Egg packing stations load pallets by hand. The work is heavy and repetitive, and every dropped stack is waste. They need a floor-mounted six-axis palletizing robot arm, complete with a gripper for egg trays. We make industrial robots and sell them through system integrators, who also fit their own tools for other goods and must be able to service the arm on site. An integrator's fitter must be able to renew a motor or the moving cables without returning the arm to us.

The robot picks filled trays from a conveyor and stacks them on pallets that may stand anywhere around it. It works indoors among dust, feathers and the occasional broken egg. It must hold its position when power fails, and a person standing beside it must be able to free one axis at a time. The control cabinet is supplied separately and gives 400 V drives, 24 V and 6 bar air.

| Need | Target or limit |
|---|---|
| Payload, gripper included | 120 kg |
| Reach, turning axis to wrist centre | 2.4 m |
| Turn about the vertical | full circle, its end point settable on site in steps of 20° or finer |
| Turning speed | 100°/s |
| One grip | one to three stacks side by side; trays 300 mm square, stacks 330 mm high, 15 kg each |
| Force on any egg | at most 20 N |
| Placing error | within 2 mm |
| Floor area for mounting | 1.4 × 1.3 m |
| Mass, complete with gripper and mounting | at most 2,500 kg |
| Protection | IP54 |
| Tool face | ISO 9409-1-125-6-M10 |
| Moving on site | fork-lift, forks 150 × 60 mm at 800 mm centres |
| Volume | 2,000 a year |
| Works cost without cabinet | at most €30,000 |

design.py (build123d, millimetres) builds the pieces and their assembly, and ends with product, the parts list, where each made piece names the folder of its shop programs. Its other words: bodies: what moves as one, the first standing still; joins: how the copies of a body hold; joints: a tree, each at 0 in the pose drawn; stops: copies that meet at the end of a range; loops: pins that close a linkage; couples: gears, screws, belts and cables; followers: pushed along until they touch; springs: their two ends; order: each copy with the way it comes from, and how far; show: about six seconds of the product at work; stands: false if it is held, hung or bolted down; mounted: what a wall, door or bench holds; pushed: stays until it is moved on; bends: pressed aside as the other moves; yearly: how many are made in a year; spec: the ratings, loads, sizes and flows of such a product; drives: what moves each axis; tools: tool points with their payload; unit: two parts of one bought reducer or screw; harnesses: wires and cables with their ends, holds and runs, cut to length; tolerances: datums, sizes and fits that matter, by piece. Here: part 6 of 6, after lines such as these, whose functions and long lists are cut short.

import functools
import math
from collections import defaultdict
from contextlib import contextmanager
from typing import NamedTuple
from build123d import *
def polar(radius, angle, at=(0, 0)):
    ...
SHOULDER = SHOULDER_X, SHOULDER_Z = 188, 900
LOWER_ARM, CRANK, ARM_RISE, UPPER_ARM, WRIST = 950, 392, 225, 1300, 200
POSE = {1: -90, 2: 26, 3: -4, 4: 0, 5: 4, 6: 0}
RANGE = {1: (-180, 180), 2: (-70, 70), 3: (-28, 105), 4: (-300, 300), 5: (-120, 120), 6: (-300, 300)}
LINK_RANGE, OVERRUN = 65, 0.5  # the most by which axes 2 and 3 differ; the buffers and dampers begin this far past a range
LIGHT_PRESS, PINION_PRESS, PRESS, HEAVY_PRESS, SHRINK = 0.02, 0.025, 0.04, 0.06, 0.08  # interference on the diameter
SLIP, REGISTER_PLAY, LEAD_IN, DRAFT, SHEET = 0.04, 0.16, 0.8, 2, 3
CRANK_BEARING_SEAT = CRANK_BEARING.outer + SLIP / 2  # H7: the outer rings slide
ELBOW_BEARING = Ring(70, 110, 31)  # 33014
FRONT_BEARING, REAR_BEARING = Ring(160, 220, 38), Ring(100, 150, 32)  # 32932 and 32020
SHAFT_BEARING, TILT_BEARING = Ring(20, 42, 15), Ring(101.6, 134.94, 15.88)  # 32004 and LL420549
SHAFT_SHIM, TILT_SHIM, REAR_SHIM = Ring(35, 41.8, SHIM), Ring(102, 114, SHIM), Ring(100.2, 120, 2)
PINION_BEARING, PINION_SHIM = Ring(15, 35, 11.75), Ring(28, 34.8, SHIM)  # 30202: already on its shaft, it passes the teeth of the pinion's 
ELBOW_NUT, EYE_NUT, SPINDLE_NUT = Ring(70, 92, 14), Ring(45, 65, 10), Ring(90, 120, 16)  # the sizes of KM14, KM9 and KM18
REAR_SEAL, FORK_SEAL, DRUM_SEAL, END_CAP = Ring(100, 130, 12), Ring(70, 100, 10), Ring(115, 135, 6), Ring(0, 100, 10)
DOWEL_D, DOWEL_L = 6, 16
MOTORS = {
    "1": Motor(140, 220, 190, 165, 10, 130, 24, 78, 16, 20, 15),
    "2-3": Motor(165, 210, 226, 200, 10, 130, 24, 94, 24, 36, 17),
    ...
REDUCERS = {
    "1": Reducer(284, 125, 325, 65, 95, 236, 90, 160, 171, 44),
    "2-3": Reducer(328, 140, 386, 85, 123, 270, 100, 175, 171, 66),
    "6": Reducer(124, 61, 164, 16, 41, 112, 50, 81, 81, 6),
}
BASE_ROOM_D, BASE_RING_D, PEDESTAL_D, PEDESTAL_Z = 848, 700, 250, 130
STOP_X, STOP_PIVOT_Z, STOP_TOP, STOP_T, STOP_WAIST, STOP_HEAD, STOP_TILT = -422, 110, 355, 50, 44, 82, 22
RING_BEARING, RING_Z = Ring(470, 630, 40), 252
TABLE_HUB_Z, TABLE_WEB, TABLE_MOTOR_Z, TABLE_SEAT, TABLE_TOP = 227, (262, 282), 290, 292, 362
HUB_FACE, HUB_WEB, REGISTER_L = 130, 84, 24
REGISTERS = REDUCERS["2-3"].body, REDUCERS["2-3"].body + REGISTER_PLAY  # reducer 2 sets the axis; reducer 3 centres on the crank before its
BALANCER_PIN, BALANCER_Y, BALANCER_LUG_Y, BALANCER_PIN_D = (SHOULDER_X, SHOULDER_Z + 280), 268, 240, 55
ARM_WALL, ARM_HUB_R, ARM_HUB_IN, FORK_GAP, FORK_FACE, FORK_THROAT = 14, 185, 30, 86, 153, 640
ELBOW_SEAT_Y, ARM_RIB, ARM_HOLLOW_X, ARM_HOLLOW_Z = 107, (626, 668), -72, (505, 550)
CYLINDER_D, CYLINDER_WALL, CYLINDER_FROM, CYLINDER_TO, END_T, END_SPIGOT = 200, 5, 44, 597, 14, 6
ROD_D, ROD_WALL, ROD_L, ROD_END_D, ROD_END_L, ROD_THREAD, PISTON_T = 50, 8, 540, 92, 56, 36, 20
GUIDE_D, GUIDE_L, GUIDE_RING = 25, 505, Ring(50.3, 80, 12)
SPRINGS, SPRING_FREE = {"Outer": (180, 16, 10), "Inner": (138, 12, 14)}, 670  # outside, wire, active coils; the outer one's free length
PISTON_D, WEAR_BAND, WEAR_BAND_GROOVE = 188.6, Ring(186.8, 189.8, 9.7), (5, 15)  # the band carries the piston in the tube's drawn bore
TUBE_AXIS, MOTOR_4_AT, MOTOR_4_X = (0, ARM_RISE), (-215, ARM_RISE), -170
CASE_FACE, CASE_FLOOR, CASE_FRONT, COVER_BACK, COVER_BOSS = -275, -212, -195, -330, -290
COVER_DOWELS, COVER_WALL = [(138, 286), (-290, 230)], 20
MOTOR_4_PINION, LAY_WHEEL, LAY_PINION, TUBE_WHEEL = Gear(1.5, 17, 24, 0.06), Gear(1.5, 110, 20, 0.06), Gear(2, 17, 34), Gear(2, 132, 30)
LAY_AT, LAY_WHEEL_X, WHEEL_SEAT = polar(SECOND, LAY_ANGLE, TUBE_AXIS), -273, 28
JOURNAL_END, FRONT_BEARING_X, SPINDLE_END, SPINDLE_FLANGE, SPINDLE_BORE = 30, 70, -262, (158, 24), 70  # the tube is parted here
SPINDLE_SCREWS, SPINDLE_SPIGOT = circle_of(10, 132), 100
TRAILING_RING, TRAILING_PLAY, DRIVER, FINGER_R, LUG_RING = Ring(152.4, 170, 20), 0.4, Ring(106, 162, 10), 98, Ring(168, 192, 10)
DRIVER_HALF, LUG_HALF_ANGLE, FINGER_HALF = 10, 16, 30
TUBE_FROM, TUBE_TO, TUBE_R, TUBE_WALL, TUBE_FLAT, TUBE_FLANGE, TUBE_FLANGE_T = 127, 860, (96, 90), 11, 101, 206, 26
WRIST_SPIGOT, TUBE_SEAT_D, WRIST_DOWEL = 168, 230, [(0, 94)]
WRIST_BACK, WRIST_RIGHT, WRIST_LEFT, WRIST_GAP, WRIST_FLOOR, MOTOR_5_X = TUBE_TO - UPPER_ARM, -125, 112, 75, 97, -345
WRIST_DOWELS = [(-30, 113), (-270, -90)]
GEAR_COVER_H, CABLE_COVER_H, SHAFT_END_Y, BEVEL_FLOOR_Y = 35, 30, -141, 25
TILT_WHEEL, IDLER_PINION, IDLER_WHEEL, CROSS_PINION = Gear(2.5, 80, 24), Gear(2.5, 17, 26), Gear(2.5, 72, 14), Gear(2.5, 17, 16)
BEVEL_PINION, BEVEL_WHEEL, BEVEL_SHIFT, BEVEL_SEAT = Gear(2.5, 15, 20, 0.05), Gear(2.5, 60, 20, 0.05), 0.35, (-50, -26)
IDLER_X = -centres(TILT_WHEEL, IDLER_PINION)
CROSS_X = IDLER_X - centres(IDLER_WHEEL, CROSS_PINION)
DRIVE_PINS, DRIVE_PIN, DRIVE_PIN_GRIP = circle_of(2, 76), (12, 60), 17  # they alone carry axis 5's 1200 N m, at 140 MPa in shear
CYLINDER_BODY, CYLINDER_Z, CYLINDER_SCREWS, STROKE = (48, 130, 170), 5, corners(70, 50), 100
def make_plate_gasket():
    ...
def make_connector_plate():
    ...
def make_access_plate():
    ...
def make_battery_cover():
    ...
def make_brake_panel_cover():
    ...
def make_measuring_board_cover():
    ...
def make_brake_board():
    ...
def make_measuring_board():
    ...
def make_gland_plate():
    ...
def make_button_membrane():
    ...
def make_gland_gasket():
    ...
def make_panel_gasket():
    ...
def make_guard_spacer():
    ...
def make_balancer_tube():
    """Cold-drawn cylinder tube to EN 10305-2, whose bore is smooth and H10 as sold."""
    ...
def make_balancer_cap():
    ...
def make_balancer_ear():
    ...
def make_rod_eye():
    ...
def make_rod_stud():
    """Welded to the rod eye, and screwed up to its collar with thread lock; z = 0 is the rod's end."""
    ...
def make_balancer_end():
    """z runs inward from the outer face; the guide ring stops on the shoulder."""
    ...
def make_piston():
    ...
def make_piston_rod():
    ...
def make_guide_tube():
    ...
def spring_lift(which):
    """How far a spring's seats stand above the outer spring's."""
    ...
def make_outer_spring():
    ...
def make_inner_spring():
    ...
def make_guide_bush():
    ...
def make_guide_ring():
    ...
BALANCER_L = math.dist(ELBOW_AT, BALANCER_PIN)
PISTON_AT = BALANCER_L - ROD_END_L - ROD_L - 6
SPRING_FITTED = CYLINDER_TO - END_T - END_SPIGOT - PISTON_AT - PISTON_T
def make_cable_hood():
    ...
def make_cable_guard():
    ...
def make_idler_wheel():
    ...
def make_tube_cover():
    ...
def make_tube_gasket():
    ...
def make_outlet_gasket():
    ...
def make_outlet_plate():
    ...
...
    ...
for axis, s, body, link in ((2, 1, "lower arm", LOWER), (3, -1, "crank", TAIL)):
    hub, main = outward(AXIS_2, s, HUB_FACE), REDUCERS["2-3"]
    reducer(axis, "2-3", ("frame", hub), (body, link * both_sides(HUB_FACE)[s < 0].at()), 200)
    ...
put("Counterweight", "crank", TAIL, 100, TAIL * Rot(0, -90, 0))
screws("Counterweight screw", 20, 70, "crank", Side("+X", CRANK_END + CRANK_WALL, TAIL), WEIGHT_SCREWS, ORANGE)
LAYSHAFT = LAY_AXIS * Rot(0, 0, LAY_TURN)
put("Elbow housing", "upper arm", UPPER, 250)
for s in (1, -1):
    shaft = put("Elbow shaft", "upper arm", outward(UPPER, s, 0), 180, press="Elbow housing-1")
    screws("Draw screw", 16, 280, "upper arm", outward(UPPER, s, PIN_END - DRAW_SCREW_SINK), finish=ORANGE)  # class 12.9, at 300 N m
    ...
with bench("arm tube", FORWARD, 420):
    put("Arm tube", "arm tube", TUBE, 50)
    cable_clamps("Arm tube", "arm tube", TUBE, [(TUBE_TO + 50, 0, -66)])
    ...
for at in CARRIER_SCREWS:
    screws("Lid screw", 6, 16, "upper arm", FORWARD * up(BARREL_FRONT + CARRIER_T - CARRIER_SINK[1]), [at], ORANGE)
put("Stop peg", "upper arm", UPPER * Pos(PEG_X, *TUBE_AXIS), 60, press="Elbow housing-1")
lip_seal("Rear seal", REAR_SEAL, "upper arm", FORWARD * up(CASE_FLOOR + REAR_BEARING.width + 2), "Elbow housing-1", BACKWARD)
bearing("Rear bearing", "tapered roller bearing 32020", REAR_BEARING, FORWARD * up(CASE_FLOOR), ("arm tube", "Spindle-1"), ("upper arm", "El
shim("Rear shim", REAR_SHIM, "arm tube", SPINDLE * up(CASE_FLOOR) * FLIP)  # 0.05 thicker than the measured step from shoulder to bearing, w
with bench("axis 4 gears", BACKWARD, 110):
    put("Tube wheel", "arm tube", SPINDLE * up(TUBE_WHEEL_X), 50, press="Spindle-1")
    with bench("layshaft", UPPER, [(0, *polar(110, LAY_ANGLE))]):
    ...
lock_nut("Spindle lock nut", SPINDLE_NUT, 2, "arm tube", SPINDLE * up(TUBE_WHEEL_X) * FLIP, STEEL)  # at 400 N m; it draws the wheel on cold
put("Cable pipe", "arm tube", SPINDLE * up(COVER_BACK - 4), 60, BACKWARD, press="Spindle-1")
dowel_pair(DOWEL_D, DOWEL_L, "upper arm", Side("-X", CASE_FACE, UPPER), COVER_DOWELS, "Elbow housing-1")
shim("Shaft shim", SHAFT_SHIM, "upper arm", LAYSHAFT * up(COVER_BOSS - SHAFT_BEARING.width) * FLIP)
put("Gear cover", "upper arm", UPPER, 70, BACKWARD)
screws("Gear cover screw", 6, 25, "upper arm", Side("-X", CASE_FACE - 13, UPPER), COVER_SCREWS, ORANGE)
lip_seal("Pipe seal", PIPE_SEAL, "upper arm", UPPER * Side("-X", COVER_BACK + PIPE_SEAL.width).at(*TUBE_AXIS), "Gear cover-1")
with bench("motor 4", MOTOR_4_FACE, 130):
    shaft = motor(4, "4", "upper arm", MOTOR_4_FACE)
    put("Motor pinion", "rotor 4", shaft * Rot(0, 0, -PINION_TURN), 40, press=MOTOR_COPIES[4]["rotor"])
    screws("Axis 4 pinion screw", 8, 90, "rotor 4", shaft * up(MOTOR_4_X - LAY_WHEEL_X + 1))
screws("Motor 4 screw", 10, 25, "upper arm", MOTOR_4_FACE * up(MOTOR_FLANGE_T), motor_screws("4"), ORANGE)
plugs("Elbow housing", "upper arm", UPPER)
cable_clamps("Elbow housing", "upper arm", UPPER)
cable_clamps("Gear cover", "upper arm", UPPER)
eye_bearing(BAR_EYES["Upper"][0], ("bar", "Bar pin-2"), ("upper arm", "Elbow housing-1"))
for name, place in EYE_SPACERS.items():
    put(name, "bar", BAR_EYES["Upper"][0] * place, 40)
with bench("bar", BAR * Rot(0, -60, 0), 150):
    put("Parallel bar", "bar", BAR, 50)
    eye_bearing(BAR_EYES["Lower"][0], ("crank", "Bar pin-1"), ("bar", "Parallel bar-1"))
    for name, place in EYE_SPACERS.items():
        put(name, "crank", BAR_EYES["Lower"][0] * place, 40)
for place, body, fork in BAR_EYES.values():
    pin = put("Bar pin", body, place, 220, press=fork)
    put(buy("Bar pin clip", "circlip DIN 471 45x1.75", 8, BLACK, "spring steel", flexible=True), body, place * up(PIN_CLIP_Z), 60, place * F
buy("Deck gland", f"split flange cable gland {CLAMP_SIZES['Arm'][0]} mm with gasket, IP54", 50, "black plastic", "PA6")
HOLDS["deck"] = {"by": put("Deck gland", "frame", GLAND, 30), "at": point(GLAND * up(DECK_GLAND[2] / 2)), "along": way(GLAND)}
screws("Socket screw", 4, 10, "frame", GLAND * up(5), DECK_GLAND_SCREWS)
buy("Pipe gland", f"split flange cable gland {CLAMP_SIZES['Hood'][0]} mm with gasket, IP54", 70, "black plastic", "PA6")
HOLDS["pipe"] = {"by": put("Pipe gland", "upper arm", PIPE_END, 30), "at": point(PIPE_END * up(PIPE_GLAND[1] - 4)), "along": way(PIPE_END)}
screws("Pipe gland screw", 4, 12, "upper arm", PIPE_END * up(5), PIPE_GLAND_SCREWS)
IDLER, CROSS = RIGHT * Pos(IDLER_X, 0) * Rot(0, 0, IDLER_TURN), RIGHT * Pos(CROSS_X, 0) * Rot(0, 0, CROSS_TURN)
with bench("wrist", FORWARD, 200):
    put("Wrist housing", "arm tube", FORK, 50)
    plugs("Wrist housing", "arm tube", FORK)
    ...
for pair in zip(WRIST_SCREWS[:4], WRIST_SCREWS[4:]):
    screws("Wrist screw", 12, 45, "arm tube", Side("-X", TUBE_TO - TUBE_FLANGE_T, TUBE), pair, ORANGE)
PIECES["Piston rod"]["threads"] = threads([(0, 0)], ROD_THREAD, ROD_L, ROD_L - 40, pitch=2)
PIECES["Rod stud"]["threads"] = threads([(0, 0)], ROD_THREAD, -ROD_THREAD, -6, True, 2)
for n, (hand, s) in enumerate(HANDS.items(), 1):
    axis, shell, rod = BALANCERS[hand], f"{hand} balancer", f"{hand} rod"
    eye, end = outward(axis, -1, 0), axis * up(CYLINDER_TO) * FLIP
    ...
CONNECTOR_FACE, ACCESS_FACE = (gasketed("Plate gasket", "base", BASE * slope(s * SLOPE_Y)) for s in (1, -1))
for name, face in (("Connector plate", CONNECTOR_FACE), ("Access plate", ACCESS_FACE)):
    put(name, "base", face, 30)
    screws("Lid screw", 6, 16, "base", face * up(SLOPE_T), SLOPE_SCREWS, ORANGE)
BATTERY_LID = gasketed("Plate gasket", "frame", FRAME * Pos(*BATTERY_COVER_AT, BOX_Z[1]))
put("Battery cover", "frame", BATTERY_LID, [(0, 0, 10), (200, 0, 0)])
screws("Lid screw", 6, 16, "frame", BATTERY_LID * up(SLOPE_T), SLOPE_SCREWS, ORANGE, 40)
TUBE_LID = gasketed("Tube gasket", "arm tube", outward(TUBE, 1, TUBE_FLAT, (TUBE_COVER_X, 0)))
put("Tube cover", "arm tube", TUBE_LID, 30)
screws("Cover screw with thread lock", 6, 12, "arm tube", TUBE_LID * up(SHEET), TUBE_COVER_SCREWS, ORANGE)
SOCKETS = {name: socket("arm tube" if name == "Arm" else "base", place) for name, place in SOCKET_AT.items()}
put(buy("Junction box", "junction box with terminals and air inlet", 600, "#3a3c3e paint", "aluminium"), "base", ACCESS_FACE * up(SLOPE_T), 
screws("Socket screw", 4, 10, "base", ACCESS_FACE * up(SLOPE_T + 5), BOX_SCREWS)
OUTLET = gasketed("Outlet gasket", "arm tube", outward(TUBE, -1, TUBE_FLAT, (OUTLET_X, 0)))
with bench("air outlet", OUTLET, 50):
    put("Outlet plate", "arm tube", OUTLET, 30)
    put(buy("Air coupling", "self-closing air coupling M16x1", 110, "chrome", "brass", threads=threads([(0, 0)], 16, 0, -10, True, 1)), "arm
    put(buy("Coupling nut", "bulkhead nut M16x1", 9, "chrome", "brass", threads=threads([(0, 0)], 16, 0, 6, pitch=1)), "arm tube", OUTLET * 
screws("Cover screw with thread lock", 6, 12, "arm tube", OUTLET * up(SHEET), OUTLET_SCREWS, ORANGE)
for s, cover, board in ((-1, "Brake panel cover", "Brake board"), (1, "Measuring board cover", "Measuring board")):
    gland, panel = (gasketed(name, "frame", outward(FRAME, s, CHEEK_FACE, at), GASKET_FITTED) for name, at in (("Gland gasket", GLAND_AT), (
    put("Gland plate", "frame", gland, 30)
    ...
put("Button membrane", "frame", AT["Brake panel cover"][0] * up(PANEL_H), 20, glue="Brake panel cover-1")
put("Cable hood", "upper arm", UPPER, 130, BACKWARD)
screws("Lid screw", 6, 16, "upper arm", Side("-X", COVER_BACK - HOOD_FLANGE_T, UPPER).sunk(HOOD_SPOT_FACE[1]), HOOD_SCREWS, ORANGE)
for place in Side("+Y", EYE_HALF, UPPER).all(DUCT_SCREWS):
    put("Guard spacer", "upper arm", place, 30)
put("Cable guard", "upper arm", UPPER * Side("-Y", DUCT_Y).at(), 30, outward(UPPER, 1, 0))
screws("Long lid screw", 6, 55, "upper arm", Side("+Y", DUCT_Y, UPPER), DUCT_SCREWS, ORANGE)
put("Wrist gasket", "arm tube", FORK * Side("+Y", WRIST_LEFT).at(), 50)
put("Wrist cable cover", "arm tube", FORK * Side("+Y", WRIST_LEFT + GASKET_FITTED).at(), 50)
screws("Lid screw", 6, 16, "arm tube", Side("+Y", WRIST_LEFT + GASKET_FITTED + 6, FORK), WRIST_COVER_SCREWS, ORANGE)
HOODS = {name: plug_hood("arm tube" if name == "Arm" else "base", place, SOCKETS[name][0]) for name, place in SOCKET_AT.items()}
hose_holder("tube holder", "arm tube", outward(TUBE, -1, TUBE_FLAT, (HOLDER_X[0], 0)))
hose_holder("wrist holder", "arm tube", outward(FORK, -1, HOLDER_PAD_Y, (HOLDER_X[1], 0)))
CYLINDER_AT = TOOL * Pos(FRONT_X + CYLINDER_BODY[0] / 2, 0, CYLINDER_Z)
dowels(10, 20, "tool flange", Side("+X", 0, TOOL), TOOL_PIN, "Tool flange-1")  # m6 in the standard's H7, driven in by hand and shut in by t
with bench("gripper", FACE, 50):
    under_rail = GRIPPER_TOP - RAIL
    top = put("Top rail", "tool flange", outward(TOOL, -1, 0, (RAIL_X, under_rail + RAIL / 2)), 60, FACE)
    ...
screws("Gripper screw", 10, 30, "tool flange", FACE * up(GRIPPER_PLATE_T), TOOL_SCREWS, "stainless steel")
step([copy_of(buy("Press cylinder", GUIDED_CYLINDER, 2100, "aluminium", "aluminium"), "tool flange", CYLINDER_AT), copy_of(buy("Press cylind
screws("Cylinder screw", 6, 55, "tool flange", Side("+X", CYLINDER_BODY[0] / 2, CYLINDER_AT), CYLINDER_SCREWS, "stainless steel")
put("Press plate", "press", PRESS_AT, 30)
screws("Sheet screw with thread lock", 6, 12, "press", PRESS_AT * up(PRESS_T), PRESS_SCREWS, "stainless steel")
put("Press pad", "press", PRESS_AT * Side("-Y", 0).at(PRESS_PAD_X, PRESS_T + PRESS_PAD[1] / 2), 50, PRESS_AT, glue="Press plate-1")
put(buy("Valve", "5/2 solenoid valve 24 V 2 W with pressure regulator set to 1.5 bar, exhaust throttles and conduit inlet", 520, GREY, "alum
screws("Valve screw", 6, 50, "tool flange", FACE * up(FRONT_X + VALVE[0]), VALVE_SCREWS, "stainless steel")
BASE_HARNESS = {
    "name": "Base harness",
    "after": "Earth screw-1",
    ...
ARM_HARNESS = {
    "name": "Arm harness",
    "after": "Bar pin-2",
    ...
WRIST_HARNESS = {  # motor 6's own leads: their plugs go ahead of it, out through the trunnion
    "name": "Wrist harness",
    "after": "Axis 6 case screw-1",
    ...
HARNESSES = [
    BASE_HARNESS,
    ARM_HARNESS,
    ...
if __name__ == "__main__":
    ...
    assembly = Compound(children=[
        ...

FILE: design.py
        *[at * make_cap_screw(10, 50) for at in AT["Tilt wheel screw"]],  # Tilt wheel screw
        *[at * make_ring(TILT_SHIM) for at in AT["Tilt shim"]],  # Tilt shim
        *[at * make_lip_seal(DRUM_SEAL) for at in AT["Drum seal"]],  # Drum seal
        *[at * make_trunnion() for at in AT["Trunnion"]],  # Trunnion
        *[at * make_cap_screw(10, 45) for at in AT["Trunnion screw"]],  # Trunnion screw
        *[at * make_dowel(*DRIVE_PIN) for at in AT["Drive pin"]],  # Drive pin
        *[at * make_end_cap() for at in AT["End cap"]],  # End cap
        *[at * make_cross_shaft() for at in AT["Cross shaft"]],  # Cross shaft
        *[at * make_bevel_gear(BEVEL_WHEEL) for at in AT["Bevel wheel"]],  # Bevel wheel
        *[at * make_idler_shaft() for at in AT["Idler shaft"]],  # Idler shaft
        *[at * make_idler_wheel() for at in AT["Idler wheel"]],  # Idler wheel
        *[at * make_wrist_gasket() for at in AT["Wrist gasket"]],  # Wrist gasket
        *[at * make_wrist_gear_cover() for at in AT["Wrist gear cover"]],  # Wrist gear cover
        *[at * make_cap_screw(6, 20) for at in AT["Wrist cover screw"]],  # Wrist cover screw
        *[at * make_motor_housing("5") for at in AT["Motor 5 housing"]],  # Motor 5 housing
        *[at * make_motor_stator("5") for at in AT["Motor 5 stator"]],  # Motor 5 stator
        *[at * make_motor_rotor("5") for at in AT["Motor 5 rotor"]],  # Motor 5 rotor
        *[at * make_motor_brake("5") for at in AT["Motor 5 brake"]],  # Motor 5 brake
        *[at * make_motor_resolver() for at in AT["Motor 5 resolver"]],  # Motor 5 resolver
        *[at * make_o_ring(90.2) for at in AT["O-ring 90"]],  # O-ring 90
        *[at * make_bevel_gear(BEVEL_PINION) for at in AT["Bevel pinion"]],  # Bevel pinion
        *[at * make_cap_screw(6, 40) for at in AT["Axis 5 pinion screw"]],  # Axis 5 pinion screw
        *[at * make_cap_screw(8, 30) for at in AT["Motor 5 screw"]],  # Motor 5 screw
        *[at * make_cable_clamp("Wrist") for at in AT["Wrist cable clamp"]],  # Wrist cable clamp
        *[at * make_reducer_case("6") for at in AT["Reducer 6 case"]],  # Reducer 6 case
        *[at * make_reducer_carrier("6") for at in AT["Reducer 6 carrier"]],  # Reducer 6 carrier
        *[at * make_reducer_disc("6") for at in AT["Reducer 6 disc"]],  # Reducer 6 disc
        *[at * make_reducer_crankshaft("6") for at in AT["Reducer 6 crankshaft"]],  # Reducer 6 crankshaft
        *[at * make_motor_housing("6") for at in AT["Motor 6 housing"]],  # Motor 6 housing
        *[at * make_motor_stator("6") for at in AT["Motor 6 stator"]],  # Motor 6 stator
        *[at * make_motor_rotor("6") for at in AT["Motor 6 rotor"]],  # Motor 6 rotor
        *[at * make_motor_brake("6") for at in AT["Motor 6 brake"]],  # Motor 6 brake
        *[at * make_motor_resolver() for at in AT["Motor 6 resolver"]],  # Motor 6 resolver
        *[at * make_o_ring(75.2) for at in AT["O-ring 75"]],  # O-ring 75
        *[at * make_input_gear("6") for at in AT["Reducer 6 input gear"]],  # Reducer 6 input gear
        *[at * make_cap_screw(5, 20) for at in AT["Axis 6 pinion screw"]],  # Axis 6 pinion screw
        *[at * make_cap_screw(6, 25) for at in AT["Motor 6 screw"]],  # Motor 6 screw
        *[at * make_cap_screw(8, 40) for at in AT["Axis 6 case screw"]],  # Axis 6 case screw
        *[at * make_tool_flange() for at in AT["Tool flange"]],  # Tool flange
        *[at * make_cap_screw(8, 25) for at in AT["Tool flange screw"]],  # Tool flange screw
        *[at * make_cap_screw(12, 45) for at in AT["Wrist screw"]],  # Wrist screw
        *[at * make_balancer_cap() for at in AT["Balancer cap"]],  # Balancer cap
        *[at * make_balancer_ear() for at in AT["Balancer ear"]],  # Balancer ear
        *[at * make_guide_tube() for at in AT["Guide tube"]],  # Guide tube
        *[at * make_guide_bush() for at in AT["Guide bush"]],  # Guide bush
        *[at * make_balancer_tube() for at in AT["Balancer tube"]],  # Balancer tube
        *[at * make_piston() for at in AT["Piston"]],  # Piston
        *[at * make_piston_rod() for at in AT["Piston rod"]],  # Piston rod
        *[at * make_ring(WEAR_BAND) for at in AT["Wear band"]],  # Wear band
        *[at * make_outer_spring() for at in AT["Outer spring"]],  # Outer spring
        *[at * make_inner_spring() for at in AT["Inner spring"]],  # Inner spring
        *[at * make_balancer_end() for at in AT["Balancer end"]],  # Balancer end
        *[at * make_guide_ring() for at in AT["Guide ring"]],  # Guide ring
        *[at * make_circlip(GUIDE_RING.outer) for at in AT["Guide ring clip"]],  # Guide ring clip
        *[at * make_jacking_hole_plug() for at in AT["Jacking hole plug"]],  # Jacking hole plug
        *[at * make_rod_stud() for at in AT["Rod stud"]],  # Rod stud
        *[at * make_rod_eye() for at in AT["Rod eye"]],  # Rod eye
        *[at * make_lock_nut(EYE_NUT) for at in AT["Eye lock nut"]],  # Eye lock nut
        *[at * make_plate_gasket() for at in AT["Plate gasket"]],  # Plate gasket
        *[at * make_connector_plate() for at in AT["Connector plate"]],  # Connector plate
        *[at * make_access_plate() for at in AT["Access plate"]],  # Access plate
        *[at * make_battery_cover() for at in AT["Battery cover"]],  # Battery cover
        *[at * make_tube_gasket() for at in AT["Tube gasket"]],  # Tube gasket
        *[at * make_tube_cover() for at in AT["Tube cover"]],  # Tube cover
        *[at * make_socket() for at in AT["Socket housing"]],  # Socket housing
        *[at * make_cap_screw(4, 10) for at in AT["Socket screw"]],  # Socket screw
        *[at * make_socket_insert() for at in AT["Socket insert"]],  # Socket insert
        *[at * make_junction_box() for at in AT["Junction box"]],  # Junction box
        *[at * make_outlet_gasket() for at in AT["Outlet gasket"]],  # Outlet gasket
        *[at * make_outlet_plate() for at in AT["Outlet plate"]],  # Outlet plate
        *[at * make_air_coupling() for at in AT["Air coupling"]],  # Air coupling
        *[at * make_coupling_nut() for at in AT["Coupling nut"]],  # Coupling nut
        *[at * make_gland_gasket() for at in AT["Gland gasket"]],  # Gland gasket
        *[at * make_panel_gasket() for at in AT["Panel gasket"]],  # Panel gasket
        *[at * make_gland_plate() for at in AT["Gland plate"]],  # Gland plate
        *[at * make_cheek_gland() for at in AT["Cheek gland"]],  # Cheek gland
        *[at * make_button_membrane() for at in AT["Button membrane"]],  # Button membrane
        *[at * make_brake_panel_cover() for at in AT["Brake panel cover"]],  # Brake panel cover
        *[at * make_brake_board() for at in AT["Brake board"]],  # Brake board
        *[at * make_push_button() for at in AT["Brake button"]],  # Brake button
        *[at * make_cap_screw(3, 8) for at in AT["Board screw"]],  # Board screw
        *[at * make_cap_screw(6, 16) for at in AT["Lid screw"]],  # Lid screw
        *[at * make_measuring_board_cover() for at in AT["Measuring board cover"]],  # Measuring board cover
        *[at * make_measuring_board() for at in AT["Measuring board"]],  # Measuring board
        *[at * make_cable_hood() for at in AT["Cable hood"]],  # Cable hood
        *[at * make_guard_spacer() for at in AT["Guard spacer"]],  # Guard spacer
        *[at * make_cable_guard() for at in AT["Cable guard"]],  # Cable guard
        *[at * make_cap_screw(6, 55) for at in AT["Long lid screw"]],  # Long lid screw
        *[at * make_wrist_cable_cover() for at in AT["Wrist cable cover"]],  # Wrist cable cover
        *[at * make_plug_hood() for at in AT["Plug hood"]],  # Plug hood
        *[at * make_hose_holder() for at in AT["Hose holder"]],  # Hose holder
        *[at * make_dowel(10, 20) for at in AT["Dowel 10x20"]],  # Dowel 10x20
        *[at * make_top_rail() for at in AT["Top rail"]],  # Top rail
        *[at * make_end_post() for at in AT["End post"]],  # End post
        *[at * make_strut() for at in AT["Strut"]],  # Strut
        *[at * make_middle_rail() for at in AT["Middle rail"]],  # Middle rail
        *[at * make_tine_rail() for at in AT["Tine rail"]],  # Tine rail
        *[at * make_tine() for at in AT["Tine"]],  # Tine
        *[at * make_sheet_bar() for at in AT["Sheet bar"]],  # Sheet bar
        *[at * make_gripper_plate() for at in AT["Gripper plate"]],  # Gripper plate
        *[at * make_cylinder_plate() for at in AT["Cylinder plate"]],  # Cylinder plate
        *[at * make_back_sheet() for at in AT["Back sheet"]],  # Back sheet
        *[at * make_holder_pad() for at in AT["Holder pad"]],  # Holder pad
        *[at * make_cap_screw(6, 12) for at in AT["Sheet screw with thread lock"]],  # Sheet screw with thread lock
        *[at * make_cap_screw(10, 30) for at in AT["Gripper screw"]],  # Gripper screw
        *[at * make_cylinder_body() for at in AT["Press cylinder"]],  # Press cylinder
        *[at * make_cylinder_slide() for at in AT["Press cylinder slide"]],  # Press cylinder slide
        *[at * make_cap_screw(6, 55) for at in AT["Cylinder screw"]],  # Cylinder screw
        *[at * make_press_plate() for at in AT["Press plate"]],  # Press plate
        *[at * make_press_pad() for at in AT["Press pad"]],  # Press pad
        *[at * make_valve() for at in AT["Valve"]],  # Valve
        *[at * make_cap_screw(6, 50) for at in AT["Valve screw"]],  # Valve screw
    ])


def hinge(name, on, moves, frame, along=(0, 0, 1), **more):
    return {"name": name, "type": "hinge", "on": on, "moves": moves, "at": point(frame), "axis": way(frame, along), **more}

def travel(axis):
    return [limit - POSE[axis] for limit in RANGE[axis]]


def balancer_length(lean):
    return math.dist(polar(LOWER_ARM, 90 - lean, SHOULDER), BALANCER_PIN)


def gears(follows, drive, driving, driven, between):
    return {"follows": follows, "drive": drive, "ratio": -driving.teeth / driven.teeth, "between": between}


def seats(size, position, *rounds):
    """Bearing seats and registers, each by its diameter and a point on its axis."""
    return [{"at": list(at), "d": d, "size": size, "position": position, "ra": 1.6} for d, at in rounds]


def levels(place, *points):
    return [{"at": list(at), "place": place} for at in points]


TOLERANCES = {
    "Base": seats("JS8", 0.05, (RING_BEARING.outer + REGISTER_PLAY, (0, 0, RING_Z + 10))) + levels(0.1, (290, 0, RING_Z), (100, 0, PEDESTAL_Z)),
    "Turntable": seats("JS8", 0.05, (REDUCERS["1"].body + REGISTER_PLAY / 2, (0, 0, TABLE_HUB_Z + 10))) + levels(0.1, (152, 0, TABLE_HUB_Z), (265, 0, TABLE_SEAT)),
    "Frame": seats("H7", 0.03, *((d, (SHOULDER_X, s * (HUB_FACE + REDUCERS["2-3"].flange_from - 10), SHOULDER_Z)) for d, s in zip(REGISTERS, (1, -1)))),
    "Motor adapter": seats("H8", 0.05, (REDUCERS["2-3"].body, (0, 0, -3))),
    "Lower arm": seats("JS7", 0.13, (CRANK_BEARING_SEAT, (0, ARM_HUB_IN + 10, 0))) + seats("JS7", 0.04, *((ELBOW_BEARING.seat, (0, s * (ELBOW_SEAT_Y + 10), LOWER_ARM)) for s in (1, -1))),
    "Elbow housing": seats("JS7", 0.07, (FRONT_BEARING.seat, (FRONT_BEARING_X + 10, *TUBE_AXIS)), (REAR_BEARING.seat, (CASE_FLOOR + 10, *TUBE_AXIS)), (SHAFT_BEARING.seat, (CASE_FLOOR + 8, *LAY_AT)))
    + seats("H7", 0.07, (MOTORS["4"].spigot, (MOTOR_4_X - 10, *MOTOR_4_AT))) + seats("JS7", 0.07, *((DOWEL_D - LIGHT_PRESS, (CASE_FACE + 5, *at)) for at in COVER_DOWELS)),
    "Gear cover": seats("JS7", 0.05, (SHAFT_BEARING.seat, (COVER_BOSS - 8, *LAY_AT))) + seats("H7", 0.05, *((DOWEL_D, (CASE_FACE - 5, *at)) for at in COVER_DOWELS)),
    "Arm tube": seats("js7", 0.05, (FRONT_BEARING.shaft, (FRONT_BEARING_X + 10, 0, 0)), (WRIST_SPIGOT - SLIP, (TUBE_TO + 3, 0, 0))) + seats("H8", 0.08, (SPINDLE_SPIGOT, (JOURNAL_END + 3, 0, 0))),
    "Spindle": seats("h8", 0.07, (SPINDLE_SPIGOT - SLIP, (0, 0, JOURNAL_END + 3))),
    "Wrist housing": seats("JS7", 0.07, (WRIST_SPIGOT, (WRIST_BACK + 3, 0, 0))) + seats("H7", 0.07, (MOTORS["5"].spigot, (MOTOR_5_X + 4, 0, 0)))
    + seats("JS7", 0.07, *((TILT_BEARING.seat, (0, s * (WRIST_FLOOR - 10), 0)) for s in (1, -1)), (PINION_BEARING.seat, (IDLER_X, 6 - WRIST_FLOOR, 0)), (SHAFT_BEARING.seat, (CROSS_X, BEVEL_FLOOR_Y + 8, 0)),
            *((DOWEL_D - LIGHT_PRESS, (x, WRIST_RIGHT + 5, z)) for x, z in WRIST_DOWELS)),
    "Wrist gear cover": seats("JS7", 0.05, *((ring.seat, (x, 0, WRIST_RIGHT - SHAFT_END_Y + 8)) for x, ring in ((IDLER_X, SHAFT_BEARING), (CROSS_X, PINION_BEARING))))
    + seats("H7", 0.05, *((DOWEL_D, (*at, 5)) for at in WRIST_DOWELS)),
}
ACROSS, ALONG = (0, 1, 0), (1, 0, 0)
TRAILING_TRAVEL = 180 - DRIVER_HALF - LUG_HALF_ANGLE
RATINGS = {1: (2300, 6000, 100), 2: (3400, 9000, 100), 3: (3400, 9000, 100), 4: (550, 1200, 210), 5: (570, 1200, 150), 6: (240, 600, 210)}  # N m rated and peak, degrees a second

product = {
    "name": "Six-axis industrial palletizing robot arm",
    "yearly": 2000,
    "pieces": PIECES,
    "bodies": dict(BODIES),
    "joins": JOINS,
    "joints": [
        hinge("axis 1", "base", "frame", FRAME * up(RING_Z), range=travel(1)),
        # axes 2 and 3 may differ by LINK_RANGE, past which a damper is met, so each has its whole range only with the other set to suit
        hinge("axis 2", "frame", "lower arm", AXIS_2, ACROSS, range=travel(2), after={"axis 3": -POSE[3]}),
        hinge("axis 3", "frame", "crank", AXIS_2, ACROSS, range=travel(3), after={"axis 2": sum(RANGE[3]) / 2 - POSE[2]}),
        hinge("elbow", "lower arm", "upper arm", UPPER, ACROSS),
        hinge("bar pin", "crank", "bar", BAR, ACROSS),
        hinge("axis 4", "upper arm", "arm tube", TUBE, ALONG, range=travel(4)),
        hinge("trailing ring", "arm tube", "trailing ring", TRAILING * up(TRAILING_RING.width / 2), range=[-TRAILING_TRAVEL, TRAILING_TRAVEL]),
        hinge("axis 5", "arm tube", "tilt housing", FORK, ACROSS, range=travel(5)),  # the bare robot's range; with this gripper and hose the controller keeps it to 90 each way
        hinge("axis 6", "tilt housing", "tool flange", TOOL, ALONG, range=travel(6)),
        {"name": "press", "type": "slide", "on": "tool flange", "moves": "press", "at": point(CYLINDER_AT), "axis": way(CYLINDER_AT * FLIP), "range": [0, STROKE]},
        hinge("stop pin", "base", "stop pin", STOP_PIVOT, range=[-STOP_TILT, STOP_TILT], holds_by=["Stop boot-1", "Stop pin-1"]),  # the boot centres the pin
        *(hinge(f"rotor {n}", on, f"rotor {n}", MOTOR_AT[n]) for n, on in enumerate(("frame", "frame", "frame", "upper arm", "arm tube", "tilt housing"), 1)),
        hinge("layshaft", "upper arm", "layshaft", LAYSHAFT * up(CASE_FLOOR)),
        hinge("idler", "arm tube", "idler", IDLER * up(WRIST_FLOOR) * FLIP),
        hinge("cross shaft", "arm tube", "cross shaft", CROSS * FLIP),
        *(hinge(f"{hand} balancer", "upper arm", f"{hand} balancer", BALANCERS[hand], ACROSS) for hand in HANDS),
        *({"name": f"{hand} rod", "type": "slide", "on": f"{hand} balancer", "moves": f"{hand} rod", "at": point(BALANCERS[hand] * up(CYLINDER_TO)), "axis": way(BALANCERS[hand]),
           "range": [balancer_length(0) - BALANCER_L - 1, balancer_length(RANGE[2][1] + OVERRUN) - BALANCER_L]} for hand in HANDS),
    ],
    "loops": [
        {"between": ["bar", "upper arm"], "at": point(BAR * up(LOWER_ARM)), "axis": way(BAR, ACROSS)},
        *({"between": [f"{hand} rod", "frame"], "at": point(BALANCERS[hand] * up(BALANCER_L)), "axis": way(FRAME, ACROSS)} for hand in HANDS),
    ],
    "stops": [
        *({"joint": "press", "at": at, "between": ["Press cylinder slide-1", "Press cylinder-1"]} for at in (0, STROKE)),
        *({"joint": "stop pin", "at": s * STOP_TILT, "between": ["Stop pin-1", "Base-1"]} for s in (1, -1)),
        *({"joint": "trailing ring", "at": s * TRAILING_TRAVEL, "between": ["Trailing lug-1", "Stop driver-1"]} for s in (1, -1)),
    ],
    "couples": [
        *({"follows": f"rotor {n}", "drive": f"axis {n}", "ratio": s * REDUCERS[size].ratio, "between": [MOTOR_COPIES[n]["gear"], CRANKSHAFTS[n]], "unit": True}
          for n, size, s in ((1, "1", -1), (2, "2-3", 1), (3, "2-3", -1), (6, "6", -1))),
        gears("layshaft", "axis 4", TUBE_WHEEL, LAY_PINION, ["Layshaft-1", "Tube wheel-1"]),
        gears("rotor 4", "layshaft", LAY_WHEEL, MOTOR_4_PINION, ["Motor pinion-1", "Lay wheel-1"]),
        gears("idler", "axis 5", TILT_WHEEL, IDLER_PINION, ["Idler shaft-1", "Tilt wheel-1"]),
        gears("cross shaft", "idler", IDLER_WHEEL, CROSS_PINION, ["Cross shaft-1", "Idler wheel-1"]),
        gears("rotor 5", "cross shaft", BEVEL_WHEEL, BEVEL_PINION, ["Bevel pinion-1", "Bevel wheel-1"]) | {"ratio": BEVEL_WHEEL.teeth / BEVEL_PINION.teeth},
    ],
    "followers": [
        {"joint": "stop pin", "between": ["Stop pin-1", "Stop arm-1"], "pushed": True},  # the arm tilts it over the last 11 degrees, and the boot brings it back
        {"joint": "trailing ring", "between": ["Trailing ring-1", "Stop peg-1"], "pushed": True},
    ],
    "bends": [["Stop boot-1", "Stop pin-1"]],
    "springs": [{"copy": f"{which} spring-{n}", "from": [f"{hand} rod", point(BALANCERS[hand] * up(PISTON_AT + PISTON_T + spring_lift(which)))],
                 "to": [f"{hand} balancer", point(BALANCERS[hand] * up(PISTON_AT + PISTON_T + SPRING_FITTED - spring_lift(which)))]}
                for n, hand in enumerate(HANDS, 1) for which in SPRINGS],
    "drives": [
        *({"joint": f"axis {n}", "by": [MOTOR_COPIES[n]["stator"], MOTOR_COPIES[n]["rotor"]], "rated": rated, "peak": peak, "speed": speed, "brake": True} for n, (rated, peak, speed) in RATINGS.items()),
        {"joint": "press", "by": ["Press cylinder-1", "Press cylinder slide-1"], "rated": 158, "peak": 188, "speed": 100},
    ],
    "tools": [{"on": "Tool flange-1", "at": point(TOOL), "payload_kg": 120}],
    "harnesses": HARNESSES,
    "order": ORDER,
    "show": [
        {"move": {"axis 2": 16, "axis 3": 34, "axis 5": -34}, "seconds": 1.2},
        {"move": {"press": 60}, "seconds": 0.9},
        {"move": {"axis 2": -20, "axis 3": 4, "axis 5": -4}, "seconds": 1},
        {"move": {"axis 1": 120}, "seconds": 1.5},
        {"move": {"axis 2": 18, "axis 3": 44, "axis 4": -42, "axis 5": -52.4, "axis 6": 30.8}, "seconds": 1.3},
        {"move": {"press": 0}, "seconds": 0.9},
        {"move": {f"axis {n}": 0 for n in RANGE}, "seconds": 1.6},
    ],
    "tolerances": {name: {"general": "ISO 2768-mK", "features": features} for name, features in TOLERANCES.items()} | {"together": [["Tilt housing", "Tilt wheel"]]},
    "stands": False,
    "mounted": ["Floor plate-1"],
    "spec": {
        "grams": 1870000 + 330000 + 50000,  # the robot's own mass, plus estimates for floor plate and gripper
        "ip": 54,  # covers lie on gaskets or sealant, and cables pass glands; the base drains to the floor plate
    },
}
